**Project kick-off: multi-line cap for GL45 solvent bottles**

Liquid chromatography labs draw solvent from GL45 glass reservoir bottles. Tubes pushed through a drilled lid let vapour out and dust in, and they twist up at every bottle change. We need a screw cap that carries up to four tubes, supplied as a kit with its tube fittings. Planned volume is 10,000 kits a year.

**It must fit**
- GL45 necks to DIN 168-1: 4 mm pitch, 44.7 mm over the thread, 30 mm bore, 24 mm free from rim to bottle shoulder.
- Three tubes of 3.175 mm (1/8 in) and one of 1.588 mm (1/16 in) outside diameter.
- The plugs and air inlet valves that labs already own: 1/4-28 UNF, flat-bottomed.

**It must do**
- Let a user change the bottle without twisting the tubes.
- Hold 1 bar with every port in use or plugged.
- Hold each tube against a 5 N tug.
- Work by hand, without tools: about 1.5 N m on the cap and 0.3 N m on a tube fitting. Each line must come out with the other three in place.
- Let the user tell the four lines apart at a glance.

**Environment**
- Water, methanol, acetonitrile and ethanol, as liquid in the tubes and as vapour and splashes under the cap.
- 4 °C in the cold room to 121 °C in the steam autoclave.

**Limits**
- No more than 60 mm across, so that bottles can stand close together in the solvent tray.
- Nothing rigid more than 35 mm above the bottle's rim, because a shelf sits over the tray.
- Complete kit under 60 g, so that a small bottle stays steady.

Processes and suppliers are open.

# The design

## What the bottle and the fingers impose

Three loads size the cap.

- **Pressure.** At 1 bar, acting out to a seal circle of about 34.7 mm, the lift is 0.1 × π/4 × 34.7² = 95 N.
- **Closing the cap.** With the usual 0.2 torque factor, 1,500 N mm gives 1,500 / (0.2 × 44.7) = 168 N of clamp, which exceeds the lift by 73 N. That remainder must keep the O-ring squeezed: the ring's load is still to be worked out, and a softer ring chosen if it is too high.
- **Closing a tube fitting.** By the same rule, 300 N mm on a 6.35 mm thread gives 300 / (0.2 × 6.35) = 236 N. This is the hardest load on any small piece.

The bottle's 30 mm bore also limits how far apart the four tubes can stand.

## Keeping the tubes still, and sealing them

| Choice | Option | Outcome |
|---|---|---|
| Bottle change | One-piece screw cap | Closing takes about 10 mm of travel, 2.5 turns at 4 mm pitch, and all four tubes wind up with it. Rejected |
| | Threaded collar turning on a still insert | Chosen |
| Rim seal | Bare plastic face | A stiff face has almost no springback, so creep takes its load. Rejected |
| | O-ring in a face groove | 0.46 mm of squeeze follows the creep. Chosen |
| Tube seal | Flanged tube ends | Need a flaring tool. Rejected |
| | Hollow nut and ferrule | Closed by fingers, in the same port as the labs' plugs. Chosen |
| 1/16 in line | Its own small-bore nut | A second nut tool, and nuts that can't be swapped. Rejected |
| | Its own ferrule under the common nut | Chosen |

## The swivel

The insert has a 37.2 mm neck in the collar's 37.6 mm opening, so radial play is 0.2 mm. A 42 mm flange below and a 38.4 mm head above keep the two together with 0.3 mm of end play. The flange passes the collar's 42.6 mm thread crests with 0.3 mm to spare on each side.

The head tapers to 37.2 mm at its top, so it enters the opening freely and then snaps through. It catches by 0.4 mm a side when centred. If the collar took all the stretch, it would be 0.8 / 37.6 = 2.1%, which PP bears once. A separate retaining ring would add a piece, and the cap needn't come apart.

While the cap is tightened, the collar rubs on the flange and the O-ring grips the glass. With friction of about 0.1 at 20 mm radius against 0.5 at 17 mm, the glass side holds about four times harder. But the ring can also slip in its slippery PTFE groove, and the lip takes load off it once it lands. At about 0.1 there too, 0.1 × 17 is less than 0.1 × 20, and the insert turns with the collar. The ring must be keyed to the insert and keep enough load, or the insert be held another way. Neither is in the model yet, and tests must then show that the insert stands still.

## The rim seal

A stock 31 × 2.5 mm ring is stretched 4% over a 32.2 mm wall, which thins its cord to 2.46 mm. In a groove 2 mm deep, the squeeze is 0.46 / 2.5 = 18% of the stock cord. The groove is 3.2 mm wide, and the ring fills 4.74 / 6.4 = 74% of it, which leaves room for swelling and heat.

Inside the ring, a lip stands 0.3 mm proud of the flange's outer part. At full squeeze it lands on the glass, stops the travel and keeps splashes off the rubber. A 29 mm spigot centres the insert in the bore.

Closed, the skirt reaches 19.6 mm below the rim, 4.4 mm clear of the bottle's shoulder.

## Four ports inside a 30 mm bore

Each tube hole is 3.3 mm and must come out through the spigot. On a 23 mm circle, 1.35 mm of spigot remains outside each hole, or 0.95 mm at its chamfered end. Neighbouring ports are then 23 × sin 45° = 16.3 mm apart, which leaves 4.8 mm between 11.5 mm finger sleeves.

The port floors lie 8.5 mm down. Sinking them keeps the fittings low: the tallest nut ends 29.2 mm above the rim.

The thread is milled 7.1 mm deep, because a tap would leave its last turns incomplete. Left as plain 5.5 mm hole, the 1.4 mm below would stop a plug that is threaded right to its tip. So each port has a thread relief at its foot, 6.6 mm across, which clears a 6.35 mm thread by 0.12 mm a side down to the floor. The ferrules stand taller than the relief, so the thread above it still centres them: the small one can stray 0.3 mm, and the nut's cone catches its nose up to 0.4 mm off.

## Closing a ferrule with fingers

The nut's cone is 60° included and the ferrules' noses are 50°, so the nose closes at its tip first. The same thrust presses the ferrule's wide face on the port floor.

The large ferrule's nose is only 0.3 mm thick at its tip, so it closes readily on 1/8 in tube. The small ferrule meets the same nut. Solid, its wall would be (3.7 − 1.6) / 2 = 1.05 mm thick at the nose and thicker below. I core it to 3.2 mm from the base, so that only a lip 0.4 mm long grips the tube.

A nut's bare hexagon is 7.2 mm over its corners, and 300 N mm would need 42 N from each finger. A sleeve of 11.5 mm brings that to 26 N and carries the line's colour. It presses on two flats with 0.1 mm of interference, and a bead snaps into a groove round the nut.

## Materials and processes at 10,000 kits

| Piece | Count | Material | Process | What it asks of the shape |
|---|---|---|---|---|
| Collar | 1 | PP | Injection moulded, unscrewing core | Thread runs out at the ceiling; 12 notches hold the skirt while the core turns |
| Insert | 1 | PTFE | Turned from rod, then milled | Plain turned outline; ports and groove open along the axis; an undercutting mill enters the 5.5 mm port holes to cut the reliefs |
| O-ring | 1 | EPDM | Bought | A stock size |
| Nut | 4 | PPS-GF40 | Injection moulded, split along its axis | Parting through two hexagon corners; a pin from each end |
| Sleeve | 4 | PP | Injection moulded, one tool for four colours | Serrations along the pull; slides for the grooved flats |
| Ferrule, 1/8 in | 3 | ETFE | Injection moulded | The cone gives the draft |
| Ferrule, 1/16 in | 1 | ETFE | Injection moulded on a stepped pin | 1° of draft in the hollow |

PTFE slides on PP and resists all four solvents. It can't be injection moulded, but 10,000 inserts a year suit machining. Its weakness is creep. The nut needs a stiff, strong plastic because its wall under the thread root is only about 0.4 mm at the tip.

The collar's wall is mostly 2 to 3 mm. It reaches 4.2 mm near the top of the foot band, where a sink mark may show.

## Putting it together

1. Deburr and wash the insert, then stretch the O-ring into its groove without a twist.
2. Push the insert into the collar from the threaded side until its head snaps through. Check that it spins.
3. Press a sleeve on each nut from the head end until it stops on the nut's shoulder and its bead snaps in.
4. Pack nuts and ferrules loose, because a ferrule tightened without a tube collapses.

## Does it meet the brief?

| Target | Verdict |
|---|---|
| GL45 neck | Met: 4 mm pitch, 45.3 mm major diameter, skirt 4.4 mm clear of the shoulder |
| Three 1/8 in tubes, one 1/16 in | Shown at nominal size only: ferrule bores of 3.2 and 1.6 mm. They clear the tubes by only 0.025 and 0.012 mm, so the bores must be opened to suit the largest tube and the moulding tolerance, and oversize tube is to be tested |
| Existing 1/4-28 plugs and valves | Only for those that reach more than 8.5 mm below their heads: even a 6.35 mm thread cut right to the tip passes the 6.6 mm relief to the flat floor. The labs' own pieces must be measured for reach, and for standing no more than 22.8 mm above the insert. If any reach too little, the ports must be made shallower |
| No twisting of tubes | To be tested: the collar turns freely on the insert, but at full torque only friction at the O-ring and the lip holds the insert still, and it falls short if the ring slips in its groove. A better hold comes first |
| 1 bar | To be tested, including whether 1.5 N m brings the lip down on the glass |
| 5 N tug | To be tested: estimates at 0.3 N m are 23 N for the large ferrule and 10 to 18 N for the small. At 0.2 N m the small one may hold only 2 to 5 N, so its lip must be reshaped to close sooner |
| By hand, other lines in place | To be tested: 4.8 mm between sleeves means gripping from the outside |
| Lines told apart | Met: yellow, red, blue and green sleeves |
| Four solvents | Met by choice of materials. EPDM rules out hydrocarbons, THF and chlorinated solvents |
| 4 to 121 °C | To be tested, with collar and nuts loosened for steam |
| 60 mm across | Met: 54 mm |
| 35 mm above the rim | Met: 29.2 mm |
| Under 60 g | Met: 49 g |
| 10,000 kits a year | Not shown: the processes suit the number, but cycle times and suppliers' capacity are to be worked out |

Still open, with the buyer yet to say whether retightening and an O-ring check are acceptable:

- **Port floors creep.** A tight ferrule bears on 11.9 mm², so 236 N gives 20 MPa on PTFE. Nuts need retightening after a day and after each autoclave run, unless the insert gets a more creep-resistant material.
- **The nut's tip is thin.** Hoop stress there is estimated at about 60 MPa, and slippery threads could nearly double it. The stress must be compared with the strength of the nut's weld line, and the wall thickened if that is too low. Over-torque tests must cover this.
- **Only stretch holds the O-ring.** The user must see that it is in its groove before closing the bottle.

design.py (build123d, millimetres) builds the pieces and their assembly, and ends with product, the parts list, where each made piece names the folder of its shop programs. Its other words: bodies: what moves as one, the first standing still; joins: how the copies of a body hold; joints: a tree, each at 0 in the pose drawn; order: each copy with the way it comes from, and how far; show: about six seconds of the product at work; beside: lies by the product; yearly: how many are made in a year; spec: the ratings, loads, sizes and flows of such a product.

FILE: design.py
from math import radians, sqrt, tan

from build123d import *


# Collar; its origin is the middle of the skirt's edge
COLLAR_H, DRAFT, EDGE_R = 26.5, 1, 0.4
BAND_D, BAND_H = 54, 6.5
GRIP_D, GRIP_FROM, GRIP_TO, GRIP_TAPER = 51.2, 9, 25.8, 2
CROWN_D, CROWN_STEP = 46.4, 0.2
FLUTES, FLUTE_R, FLUTE_DEPTH, FLUTE_FROM = 45, 2, 0.5, 10.4
GL45_D, GL45_PITCH, GL45_FROM = 45.3, 4, 5.5  # GL45 cap thread, DIN 168-1, crests 42.6 across; it runs out at the ceiling
MOUTH_D, MOUTH_H = 48.6, 4  # cores out the band and leads the bottle in
DOGS, DOG_R, DOG_H = 12, 1.3, 2  # notches inside the skirt's edge hold it while the core unscrews
SHOULDER_T, SHOULDER_R = 2.4, 1
OPENING_D, OPENING_LEAD = 37.6, 0.5
CEILING_Z = COLLAR_H - SHOULDER_T

# Insert; its origin is the middle of the lip that lands on the bottle's rim
HEAD_D, HEAD_TOP_D, HEAD_H, HEAD_EDGE_R = 38.4, 37.2, 5, 1
SWIVEL_PLAY, END_PLAY = 0.2, 0.3
FLANGE_D, FLANGE_T = 42, 4.5  # passes the crests of the GL45 thread
SPIGOT_D, SPIGOT_H = 29, 3  # enters the 30 mm bore of a GL45 neck
LIP_H = 0.3  # the lip inside the O-ring stands proud of the flange, lands on the glass and keeps splashes off the rubber
EDGE_BREAK = 0.4
NECK_D = OPENING_D - 2 * SWIVEL_PLAY
HEAD_Z = FLANGE_T + END_PLAY + SHOULDER_T
INSERT_TOP = HEAD_Z + HEAD_H
INSERT_Z = COLLAR_H - HEAD_Z
PORTS, PORT_CIRCLE, PORT_ANGLE, PORT_MOUTH_D = 4, 23, 38, 6.8
UNF_D, UNF_PITCH = 6.35, 25.4 / 28  # 1/4-28 UNF on nuts and ports, drawn plain at the major diameter
PORT_DEPTH, TAP_DRILL_D = 8.5, 5.5  # flat-bottomed 1/4-28 port
PORT_THREAD_L, RELIEF_D = 7.1, 6.6  # the milled thread ends in a relief, so a plug threaded to its tip reaches the floor
TUBE_HOLE_D = 3.3  # passes 1/8 in tube

# O-ring: stretched 4% over the inner wall of a face groove, and squeezed 18% by the bottle's rim
RING_BORE, RING_CORD = 31, 2.5
GROOVE_D, GROOVE_W, GROOVE_DEPTH = 32.2, 3.2, 2
STRETCHED_CORD = RING_CORD * sqrt((RING_BORE + RING_CORD) / (GROOVE_D + RING_CORD))

# Nut; its origin is the middle of its tip
NUT_L, NUT_THREAD_L, NUT_TIP_CHAMFER = 22, 9.3, 0.5
HEX_AF, HEX_CORNER_D, HEX_CHAMFER = 6.4, 7.2, 0.6
NUT_BORE_D = 3.7  # at the head
CONE_D, CONE_ANGLE = 4.5, 60  # closes the ferrule's nose on the tube, well inside the thread's root
NOTCH_D, NOTCH_W = 5.7, 1.6  # a ring groove round the hexagon takes the sleeve's bead
CONE_SLOPE = tan(radians(CONE_ANGLE / 2))
CONE_L = (CONE_D - TUBE_HOLE_D) / 2 / CONE_SLOPE

# Sleeve
SLEEVE_D, SLEEVE_AF, SLEEVE_L, SLEEVE_CHAMFER = 11.5, 9.6, 8, 0.4
SLEEVE_Z = 9.8  # from the nut's tip
SLEEVE_MIDDLE = SLEEVE_Z + SLEEVE_L / 2
SLEEVE_PRESS, SLEEVE_CORNER_R = 0.1, 0.4  # grip across two flats of the hexagon, and the bore's corners
SLEEVE_LEAD_L, SLEEVE_LEAD_ANGLE = 1.2, 3  # at each end of the bore
SLEEVE_MOUTH_D = 7.5  # a countersink at each end leads the nut in and seats on its shoulder
BORE_STRETCH = 1.08  # along the flats: room for the sleeve to go oval while its bead passes
BEAD_H, BEAD_L, BEAD_LAND = 0.35, 2.8, 0.4  # across one flat of the bore, ramped both ways
SERRATIONS, SERRATION_STEP, SERRATION_R, SERRATION_DEPTH = 10, 11, 0.35, 0.22  # on each round side
SLOTS, SLOT_PITCH, SLOT_W, SLOT_L, SLOT_DEPTH = 5, 1, 0.5, 6, 0.25  # in each flat

# Ferrules: nose, height, bore
FERRULE_D, FERRULE_RIM_H, FERRULE_SHOULDER_D = 5.1, 0.6, 4.5
NOSE_ANGLE = CONE_ANGLE - 10  # sharper than the nut's cone, so that the tip closes first
LARGE_FERRULE = (3.8, 3.8, 3.2)  # slides on 1/8 in tube
SMALL_FERRULE = (3.7, 4.2, 1.6)  # slides on 1/16 in tube
HOLLOW_D, HOLLOW_ANGLE, BITE_L = 3.2, 120, 0.4  # the small one is cored out from its base, so that its nose is a lip that closes and bites the tube

NUT_PLACES = [(-20.3, -34.5, 221), (-7.2, -40.1, 246), (5.5, -41.4, 285), (18.1, -36.9, 313)]
FERRULE_PLACES = [(33.3, -17), (29.2, -26), (37.1, -31.8), (39.7, -21.7)]
LIFT = 48

ON_BASE = (Align.CENTER, Align.CENTER, Align.MIN)


def slope(height, angle):
    return height * tan(radians(angle))


def corner(sketch, x, y):
    return sketch.vertices().sort_by_distance((x, y))[0]


def make_collar():
    band_top_r = BAND_D / 2 - slope(BAND_H, DRAFT)
    grip_top_r = GRIP_D / 2 - slope(GRIP_TO - GRIP_FROM, GRIP_TAPER)
    with BuildPart() as flute:
        with BuildSketch(Plane.XZ):
            Rectangle(FLUTE_R, COLLAR_H, align=Align.MIN)
            Circle(FLUTE_R)
            split(bisect_by=Plane.YZ)
        revolve(axis=Axis.Z)
    with BuildPart() as collar:
        with BuildSketch(Plane.XZ) as section:
            Polygon((MOUTH_D / 2, 0), (BAND_D / 2, 0), (band_top_r, BAND_H), (GRIP_D / 2, GRIP_FROM), (grip_top_r, GRIP_TO),
                    (CROWN_D / 2 + CROWN_STEP, COLLAR_H - CROWN_STEP), (CROWN_D / 2, COLLAR_H), (OPENING_D / 2, COLLAR_H),
                    (OPENING_D / 2, CEILING_Z + OPENING_LEAD), (OPENING_D / 2 + OPENING_LEAD, CEILING_Z), (GL45_D / 2, CEILING_Z),
                    (GL45_D / 2, GL45_FROM), (MOUTH_D / 2 - slope(MOUTH_H, DRAFT), MOUTH_H), align=None)
            fillet(corner(section, GL45_D / 2, CEILING_Z), SHOULDER_R)
            fillet([corner(section, band_top_r, BAND_H), corner(section, grip_top_r, GRIP_TO)], EDGE_R)
        revolve(axis=Axis.Z)
        # Hollow flutes with round ends lean with the wall and run out through the top
        with Locations((0, 0, FLUTE_FROM)), PolarLocations(GRIP_D / 2 + FLUTE_R - FLUTE_DEPTH, FLUTES, -90):
            add(flute.part, rotation=(0, -GRIP_TAPER, 0), mode=Mode.SUBTRACT)
        # Notches for the mould's dogs
        with PolarLocations(MOUTH_D / 2, DOGS, 180 / DOGS):
            Cone(DOG_R, DOG_R - slope(DOG_H, DRAFT), DOG_H, align=ON_BASE, mode=Mode.SUBTRACT)
    return collar.part


def make_insert():
    with BuildPart() as insert:
        # Spigot, lip, O-ring groove, flange and neck; the conical head is the barb that snaps through the collar's opening
        with BuildSketch(Plane.XZ) as section:
            Polygon((0, -SPIGOT_H), (SPIGOT_D / 2, -SPIGOT_H), (SPIGOT_D / 2, 0), (GROOVE_D / 2, 0), (GROOVE_D / 2, GROOVE_DEPTH),
                    (GROOVE_D / 2 + GROOVE_W, GROOVE_DEPTH), (GROOVE_D / 2 + GROOVE_W, LIP_H), (FLANGE_D / 2, LIP_H),
                    (FLANGE_D / 2, FLANGE_T), (NECK_D / 2, FLANGE_T), (NECK_D / 2, HEAD_Z), (HEAD_D / 2, HEAD_Z),
                    (HEAD_TOP_D / 2, INSERT_TOP), (0, INSERT_TOP), align=None)
            fillet(corner(section, HEAD_TOP_D / 2, INSERT_TOP), HEAD_EDGE_R)
            chamfer([corner(section, SPIGOT_D / 2, -SPIGOT_H), corner(section, FLANGE_D / 2, LIP_H),
                     corner(section, FLANGE_D / 2, FLANGE_T)], EDGE_BREAK)
        revolve(axis=Axis.Z)
        # Ports: thread, flat floor, the tube's hole right through, and a thread relief at the foot
        with Locations((0, 0, INSERT_TOP)), PolarLocations(PORT_CIRCLE / 2, PORTS, PORT_ANGLE):
            CounterSinkHole(UNF_D / 2, PORT_MOUTH_D / 2, PORT_THREAD_L, 90)
            CounterBoreHole(TUBE_HOLE_D / 2, TAP_DRILL_D / 2, PORT_DEPTH)
        with Locations((0, 0, INSERT_TOP - PORT_DEPTH)), PolarLocations(PORT_CIRCLE / 2, PORTS, PORT_ANGLE):
            Cylinder(RELIEF_D / 2, PORT_DEPTH - PORT_THREAD_L, align=ON_BASE, mode=Mode.SUBTRACT)
    return insert.part


def make_o_ring():
    # As it sits, stretched over the groove's inner wall
    with BuildPart() as ring:
        Torus((GROOVE_D + STRETCHED_CORD) / 2, STRETCHED_CORD / 2)
    return ring.part


def make_nut():
    # The hexagon's flats run out in a round shoulder, on which the sleeve's countersink stops
    seat_r = SLEEVE_Z + SLEEVE_MOUTH_D / 2
    with BuildPart() as flats:
        with BuildSketch():
            RegularPolygon(HEX_AF / 2, 6, major_radius=False)
        extrude(amount=NUT_L)
        Cone(seat_r, 0, seat_r, align=ON_BASE)
    with BuildPart() as nut:
        with BuildSketch(Plane.XZ) as section:
            Polygon((CONE_D / 2, 0), (UNF_D / 2, 0), (UNF_D / 2, NUT_THREAD_L), (HEX_CORNER_D / 2, SLEEVE_Z),
                    (HEX_CORNER_D / 2, NUT_L), (NUT_BORE_D / 2, NUT_L), (TUBE_HOLE_D / 2, CONE_L), align=None)
            chamfer(corner(section, UNF_D / 2, 0), NUT_TIP_CHAMFER)
            chamfer(corner(section, HEX_CORNER_D / 2, NUT_L), HEX_CHAMFER)
            with Locations((NOTCH_D / 2, SLEEVE_MIDDLE)):
                Rectangle(HEX_CORNER_D, NOTCH_W, align=(Align.MIN, Align.CENTER), mode=Mode.SUBTRACT)
        revolve(axis=Axis.Z)
        add(flats.part, mode=Mode.INTERSECT)
    return nut.part


def make_sleeve():
    fan = (SERRATIONS - 1) * SERRATION_STEP
    wall_y = (HEX_AF - SLEEVE_PRESS) / 2
    half_flat = slope(wall_y, 30) * BORE_STRETCH
    with BuildPart() as sleeve:
        Cone(SLEEVE_D / 2, SLEEVE_D / 2 - slope(SLEEVE_L, DRAFT), SLEEVE_L, align=ON_BASE)
        Box(2 * SLEEVE_D, SLEEVE_AF, SLEEVE_L, align=ON_BASE, mode=Mode.INTERSECT)
        chamfer([edge for end in sleeve.faces().filter_by(Plane.XY) for edge in end.edges()], SLEEVE_CHAMFER)
        # Serrations on the round sides, short grooves in the flats
        for side in 0, 180:
            with PolarLocations(SLEEVE_D / 2 + SERRATION_R - SERRATION_DEPTH, SERRATIONS, side - fan / 2, fan, endpoint=True):
                Cone(SERRATION_R, SERRATION_R + slope(SLEEVE_L, DRAFT), SLEEVE_L, align=ON_BASE, mode=Mode.SUBTRACT)
            with BuildSketch(Plane.XZ.rotated((0, 0, side)).offset(SLEEVE_AF / 2)):
                with Locations((0, SLEEVE_L / 2)), GridLocations(SLOT_PITCH, 0, SLOTS, 1):
                    SlotOverall(SLOT_L, SLOT_W, rotation=90)
            extrude(amount=-SLOT_DEPTH, mode=Mode.SUBTRACT)
        # Hexagonal bore that presses on two flats of the nut, with a lead-in and a countersink at each end
        with BuildSketch() as bore:
            Polygon((2 * half_flat, 0), (half_flat, wall_y), (-half_flat, wall_y),
                    (-2 * half_flat, 0), (-half_flat, -wall_y), (half_flat, -wall_y), align=None)
            fillet(bore.vertices(), SLEEVE_CORNER_R)
        extrude(amount=SLEEVE_L, mode=Mode.SUBTRACT)
        for end in Plane.XY, Plane((0, 0, SLEEVE_L), x_dir=(1, 0, 0), z_dir=(0, 0, -1)):
            with BuildSketch(end):
                add(bore.sketch)
                offset(amount=slope(SLEEVE_LEAD_L, SLEEVE_LEAD_ANGLE))
            extrude(amount=SLEEVE_LEAD_L, taper=SLEEVE_LEAD_ANGLE, mode=Mode.SUBTRACT)
            with Locations(end):
                Cone(SLEEVE_MOUTH_D / 2, 0, SLEEVE_MOUTH_D / 2, align=ON_BASE, mode=Mode.SUBTRACT)
        # The bead rides up the hexagon from either end and snaps into the nut's ring groove
        with BuildSketch(Plane.YZ.shift_origin((0, wall_y, SLEEVE_L / 2))):
            Polygon((0, NOTCH_W / 2), (-BEAD_H, BEAD_LAND / 2), (-BEAD_H, -BEAD_LAND / 2), (0, -NOTCH_W / 2), align=None)
        extrude(amount=BEAD_L / 2, both=True)
    return sleeve.part


def make_ferrule(nose_d, height, bore_d):
    shoulder_z = height - (FERRULE_SHOULDER_D - nose_d) / 2 / tan(radians(NOSE_ANGLE / 2))
    with BuildPart() as ferrule:
        with BuildSketch(Plane.XZ):
            Polygon((bore_d / 2, 0), (FERRULE_D / 2, 0), (FERRULE_D / 2, FERRULE_RIM_H), (FERRULE_SHOULDER_D / 2, shoulder_z),
                    (nose_d / 2, height), (bore_d / 2, height), align=None)
        revolve(axis=Axis.Z)
    return ferrule.part


def make_large_ferrule():
    return make_ferrule(*LARGE_FERRULE)


def make_small_ferrule():
    _, height, bore_d = SMALL_FERRULE
    lip_z = height - BITE_L
    roof_z = lip_z - slope((HOLLOW_D - bore_d) / 2, 90 - HOLLOW_ANGLE / 2)
    with BuildPart() as ferrule:
        add(make_ferrule(*SMALL_FERRULE))
        # Drafted hollow with a conical roof
        with BuildSketch(Plane.XZ):
            Polygon((0, 0), (HOLLOW_D / 2, 0), (HOLLOW_D / 2 - slope(roof_z, DRAFT), roof_z), (bore_d / 2, lip_z), (0, lip_z), align=None)
        revolve(axis=Axis.Z, mode=Mode.SUBTRACT)
    return ferrule.part


lying = [Pos(x, y, SLEEVE_AF / 2) * Rot(Z=way + 90) * Rot(X=90) for x, y, way in NUT_PLACES]
standing = [Pos(x, y) for x, y in FERRULE_PLACES]

if __name__ == "__main__":
    nut, sleeve, large_ferrule = make_nut(), make_sleeve(), make_large_ferrule()
    assembly = Compound(children=[
        Location() * make_collar(),  # Collar-1
        Pos(Z=INSERT_Z) * make_insert(),  # Insert-1
        Pos(Z=INSERT_Z + GROOVE_DEPTH - STRETCHED_CORD / 2) * make_o_ring(),  # O-ring-1
        *[place * nut for place in lying],  # Nut
        lying[0] * Pos(Z=SLEEVE_Z) * sleeve,  # Yellow sleeve-1
        lying[1] * Pos(Z=SLEEVE_Z) * sleeve,  # Red sleeve-1
        lying[2] * Pos(Z=SLEEVE_Z) * sleeve,  # Blue sleeve-1
        lying[3] * Pos(Z=SLEEVE_Z) * sleeve,  # Green sleeve-1
        *[place * large_ferrule for place in standing[:3]],  # Large ferrule
        standing[3] * make_small_ferrule(),  # Small ferrule-1
    ])

COLOURS = {"Yellow": "#ecd424", "Red": "#cc2621", "Blue": "#1c40b4", "Green": "#40bc56"}
NUTS = [f"Nut-{n + 1}" for n in range(PORTS)]
SLEEVES = [f"{colour} sleeve-1" for colour in COLOURS]
FERRULES = ["Large ferrule-1", "Large ferrule-2", "Large ferrule-3", "Small ferrule-1"]

# The ports in the order of the fittings: back left, front left, front right, back right
ports = [place.position for place in PolarLocations(PORT_CIRCLE / 2, PORTS, PORT_ANGLE + 90).locations]
GL45_THREAD = {"male": False, "d": GL45_D, "pitch": GL45_PITCH, "from": [0, 0, GL45_FROM], "to": [0, 0, CEILING_Z]}
NUT_THREAD = {"male": True, "d": UNF_D, "pitch": UNF_PITCH, "from": [0, 0, 0], "to": [0, 0, NUT_THREAD_L]}
PORT_THREADS = [{"male": False, "d": UNF_D, "pitch": UNF_PITCH, "from": [p.X, p.Y, INSERT_TOP], "to": [p.X, p.Y, INSERT_TOP - PORT_THREAD_L]}
                for p in ports]

# Heights of the ports' floors, and of each nut's tip when its cone meets its ferrule's nose
FLOOR_Z = INSERT_Z + INSERT_TOP - PORT_DEPTH
seated_z = [FLOOR_Z + height - (CONE_D - nose_d) / 2 / CONE_SLOPE for nose_d, height, _ in [LARGE_FERRULE] * 3 + [SMALL_FERRULE]]
nut_drops = [z - SLEEVE_AF / 2 for z in seated_z]

# Degrees from the start of each thread
NUT_TURN = round(360 * (FLOOR_Z + PORT_DEPTH - seated_z[0]) / UNF_PITCH, -1)
NUT_TIGHT = NUT_TURN + 180  # half a turn more closes the ferrule on its tube
CAP_TURN = 900
RING_TURN = CAP_TURN - 360 * (STRETCHED_CORD - GROOVE_DEPTH) / GL45_PITCH  # the O-ring meets the bottle's rim


def carried(body, place, port):
    up, heading = Vector(0, 0, 1), Plane(place).z_dir
    across = Vector(port.X - place.position.X, port.Y - place.position.Y)
    about, angle = up, 180
    if heading != up:
        about = across.cross(heading - up).normalized()
        angle = about.cross(heading).get_angle(about.cross(up))
    pivot = place.position + across / 2 + about.cross(across) / (2 * tan(radians(angle / 2)))
    return {"name": body, "type": "turn-slide", "on": "insert", "moves": body, "at": list(pivot), "axis": list(up), "about": list(about),
            "range": {"slide": [0, LIFT], "turn": [0, angle]}, "after": {f"{body}.slide": LIFT}, "loose": True}


ferrule_ways = [carried(f"ferrule {n + 1}", standing[n], ports[n]) for n in range(PORTS)]
fitting_ways = [carried(f"fitting {n + 1}", lying[n], ports[n]) for n in range(PORTS)]


def into_ports(ways, drops):
    return [{"move": {f"{way['name']}.slide": LIFT for way in ways}, "seconds": 0.4},
            {"move": {f"{way['name']}.turn": way["range"]["turn"][1] for way in ways}, "seconds": 0.6},
            {"move": {f"{way['name']}.slide": drop for way, drop in zip(ways, drops)}, "seconds": 0.6}]


ON_SLEEVE = list((lying[0] * Pos(SLEEVE_D / 2, 0, SLEEVE_MIDDLE)).position)
ON_FERRULE = list((standing[0] * Pos(FERRULE_D / 2, 0, FERRULE_RIM_H)).position)
ON_COLLAR = [GRIP_D / 2, 0, (GRIP_FROM + GRIP_TO) / 2]
NUT_RUBS = [["Nut-1", "Insert-1"], ["Nut-1", "Large ferrule-1"], ["Large ferrule-1", "Insert-1"]]
CAP_RUBS = [["Collar-1", "Insert-1"], "O-ring-1", "thread friction on the bottle"]

product = {
    "name": "Four-port GL45 solvent bottle cap",
    "yearly": 10000,
    "pieces": {
        "Collar": {"folder": "collar", "material": "PP", "finish": "#2c50b0 plastic", "threads": [GL45_THREAD]},
        "Insert": {"folder": "insert", "material": "PTFE", "finish": "#f0f3f6 plastic", "threads": PORT_THREADS},
        "O-ring": {"bought": f"ORING {RING_BORE}x{RING_CORD}", "material": "rubber EPDM", "finish": "black rubber"},  # shielded by the PTFE lip
        "Nut": {"folder": "nut", "material": "PPS-GF40", "finish": "#1c2226 plastic", "threads": [NUT_THREAD]},
        **{f"{colour} sleeve": {"folder": "sleeve", "material": "PP", "finish": f"{shade} plastic"} for colour, shade in COLOURS.items()},
        "Large ferrule": {"folder": "large_ferrule", "material": "ETFE", "finish": "#e2e7ee plastic"},
        "Small ferrule": {"folder": "small_ferrule", "material": "ETFE", "finish": "#e2e7ee plastic"},
    },
    "bodies": {"insert": ["Insert-1", "O-ring-1"], "collar": ["Collar-1"],
               **{way["name"]: [copy] for way, copy in zip(ferrule_ways, FERRULES)},
               **{way["name"]: [*copies] for way, *copies in zip(fitting_ways, NUTS, SLEEVES)}},
    # The O-ring grips its groove's inner wall all round; the snapped-in insert is captive but free to turn
    "joins": [["O-ring-1", "Insert-1", "press"], ["Insert-1", "Collar-1", "snap"],
              *[[*pair, join] for pair in zip(SLEEVES, NUTS) for join in ("press", "snap")]],
    "joints": [{"name": "swivel", "type": "hinge", "on": "insert", "moves": "collar", "at": [0, 0, COLLAR_H], "axis": [0, 0, -1]},
               *ferrule_ways, *fitting_ways],
    "beside": NUTS + SLEEVES + FERRULES,
    "order": [
        {"put": ["Insert-1"]},
        {"put": ["O-ring-1"], "from": [0, 0, -1], "travel": 10},
        {"put": ["Collar-1"], "from": [0, 0, 1], "travel": 35},
        *[{"group": way["name"], "steps": [{"put": [nut]}, {"put": [sleeve], "from": list(Plane(place).z_dir), "travel": 15}]}
          for way, nut, sleeve, place in zip(fitting_ways, NUTS, SLEEVES, lying)],
        *[{"put": [f"@{way['name']}"], "from": [0, 0, 1], "travel": LIFT} for way in fitting_ways],
        {"put": FERRULES, "from": [0, 0, 1], "travel": LIFT},
    ],
    "show": [*into_ports(ferrule_ways, [FLOOR_Z] * PORTS), *into_ports(fitting_ways[::2], nut_drops[::2]),
             *into_ports(fitting_ways[1::2], nut_drops[1::2]), {"move": {"swivel": 200}, "seconds": 1.6}],
    "spec": {
        "mates": [["Collar-1", "GL45 cap"], ["Insert-1", "1/4-28 port"], ["Nut-1", "1/4-28 fitting"]],
        "wetted": ["Insert-1", "O-ring-1", *FERRULES],
        "meets": ["water", "methanol", "acetonitrile", "ethanol", "autoclave"],
        "range_c": [4, 121], "bar": 1, "grams": 49,
        # The solvent runs in tubes through these passages; the cap holds its bar once all four have a tube, plug or valve
        "flows": [{"of": "water", "bar": 1, "in": [p.X, p.Y, INSERT_Z - SPIGOT_H + 0.5], "out": [p.X, p.Y, FLOOR_Z + PORT_DEPTH - 0.5], "bore": 3.2}
                  for p in ports],
        "acts": [
            {"act": "pick up a ferrule", "joint": "ferrule 1.slide", "from": 0, "to": LIFT, "grip": "Large ferrule-1", "at": ON_FERRULE,
             "by": ["weight"], "curve": [[0, 0.001], [LIFT, 0.001]], "source": "worked"},
            {"act": "pick up a fitting", "joint": "fitting 1.slide", "from": 0, "to": LIFT, "grip": "Yellow sleeve-1", "at": ON_SLEEVE,
             "by": ["weight"], "curve": [[0, 0.013], [LIFT, 0.013]], "source": "worked"},
            {"act": "slide the ferrule on its tube", "mate": "1/8 in tube", "from": 0, "to": 150, "grip": "Large ferrule-1", "at": ON_FERRULE,
             "by": ["weight"], "curve": [[0, 0.001], [150, 0.001]], "source": "worked: the bore is a slip fit"},
            {"act": "fitting nut", "mate": "1/4-28 port", "from": 0, "to": NUT_TIGHT, "grip": "Yellow sleeve-1", "at": ON_SLEEVE,
             "hold": "Insert-1", "by": NUT_RUBS, "curve": [[0, 5], [NUT_TURN, 15], [NUT_TURN + 90, 110], [NUT_TIGHT, 300]],
             "source": "turns worked, torque usual"},
            # The other hand holds the bottle while the cap goes on or off
            {"act": "screw cap on", "mate": "GL45 neck", "from": 0, "to": CAP_TURN, "grip": "Collar-1", "at": ON_COLLAR,
             "by": CAP_RUBS, "curve": [[0, 20], [RING_TURN, 50], [CAP_TURN - 20, 500], [CAP_TURN, 1500]], "source": "worked"},
            {"act": "turn the loose collar", "joint": "swivel", "from": 0, "to": 360, "grip": "Collar-1", "at": ON_COLLAR,
             "hold": "Insert-1", "by": [["Collar-1", "Insert-1"]], "curve": [[0, 0.6], [360, 0.6]], "source": "worked"},
            {"act": "screw cap off", "mate": "GL45 neck", "from": CAP_TURN, "to": 0, "grip": "Collar-1", "at": ON_COLLAR,
             "by": CAP_RUBS, "curve": [[CAP_TURN, 750], [CAP_TURN - 20, 300], [RING_TURN, 50], [0, 20]], "source": "turns worked, torque usual"},
            {"act": "lift", "mate": "GL45 neck", "from": 0, "to": 250, "grip": "Collar-1", "at": ON_COLLAR,
             "by": ["weight"], "curve": [[0, 0.48], [250, 0.48]], "source": "worked"},
            {"act": "fitting nut off", "mate": "1/4-28 port", "from": NUT_TIGHT, "to": 0, "grip": "Yellow sleeve-1", "at": ON_SLEEVE,
             "hold": "Insert-1", "by": NUT_RUBS, "curve": [[NUT_TIGHT, 150], [NUT_TURN + 90, 50], [NUT_TURN, 15], [0, 5]],
             "source": "turns worked, torque usual"},
        ],
    },
}
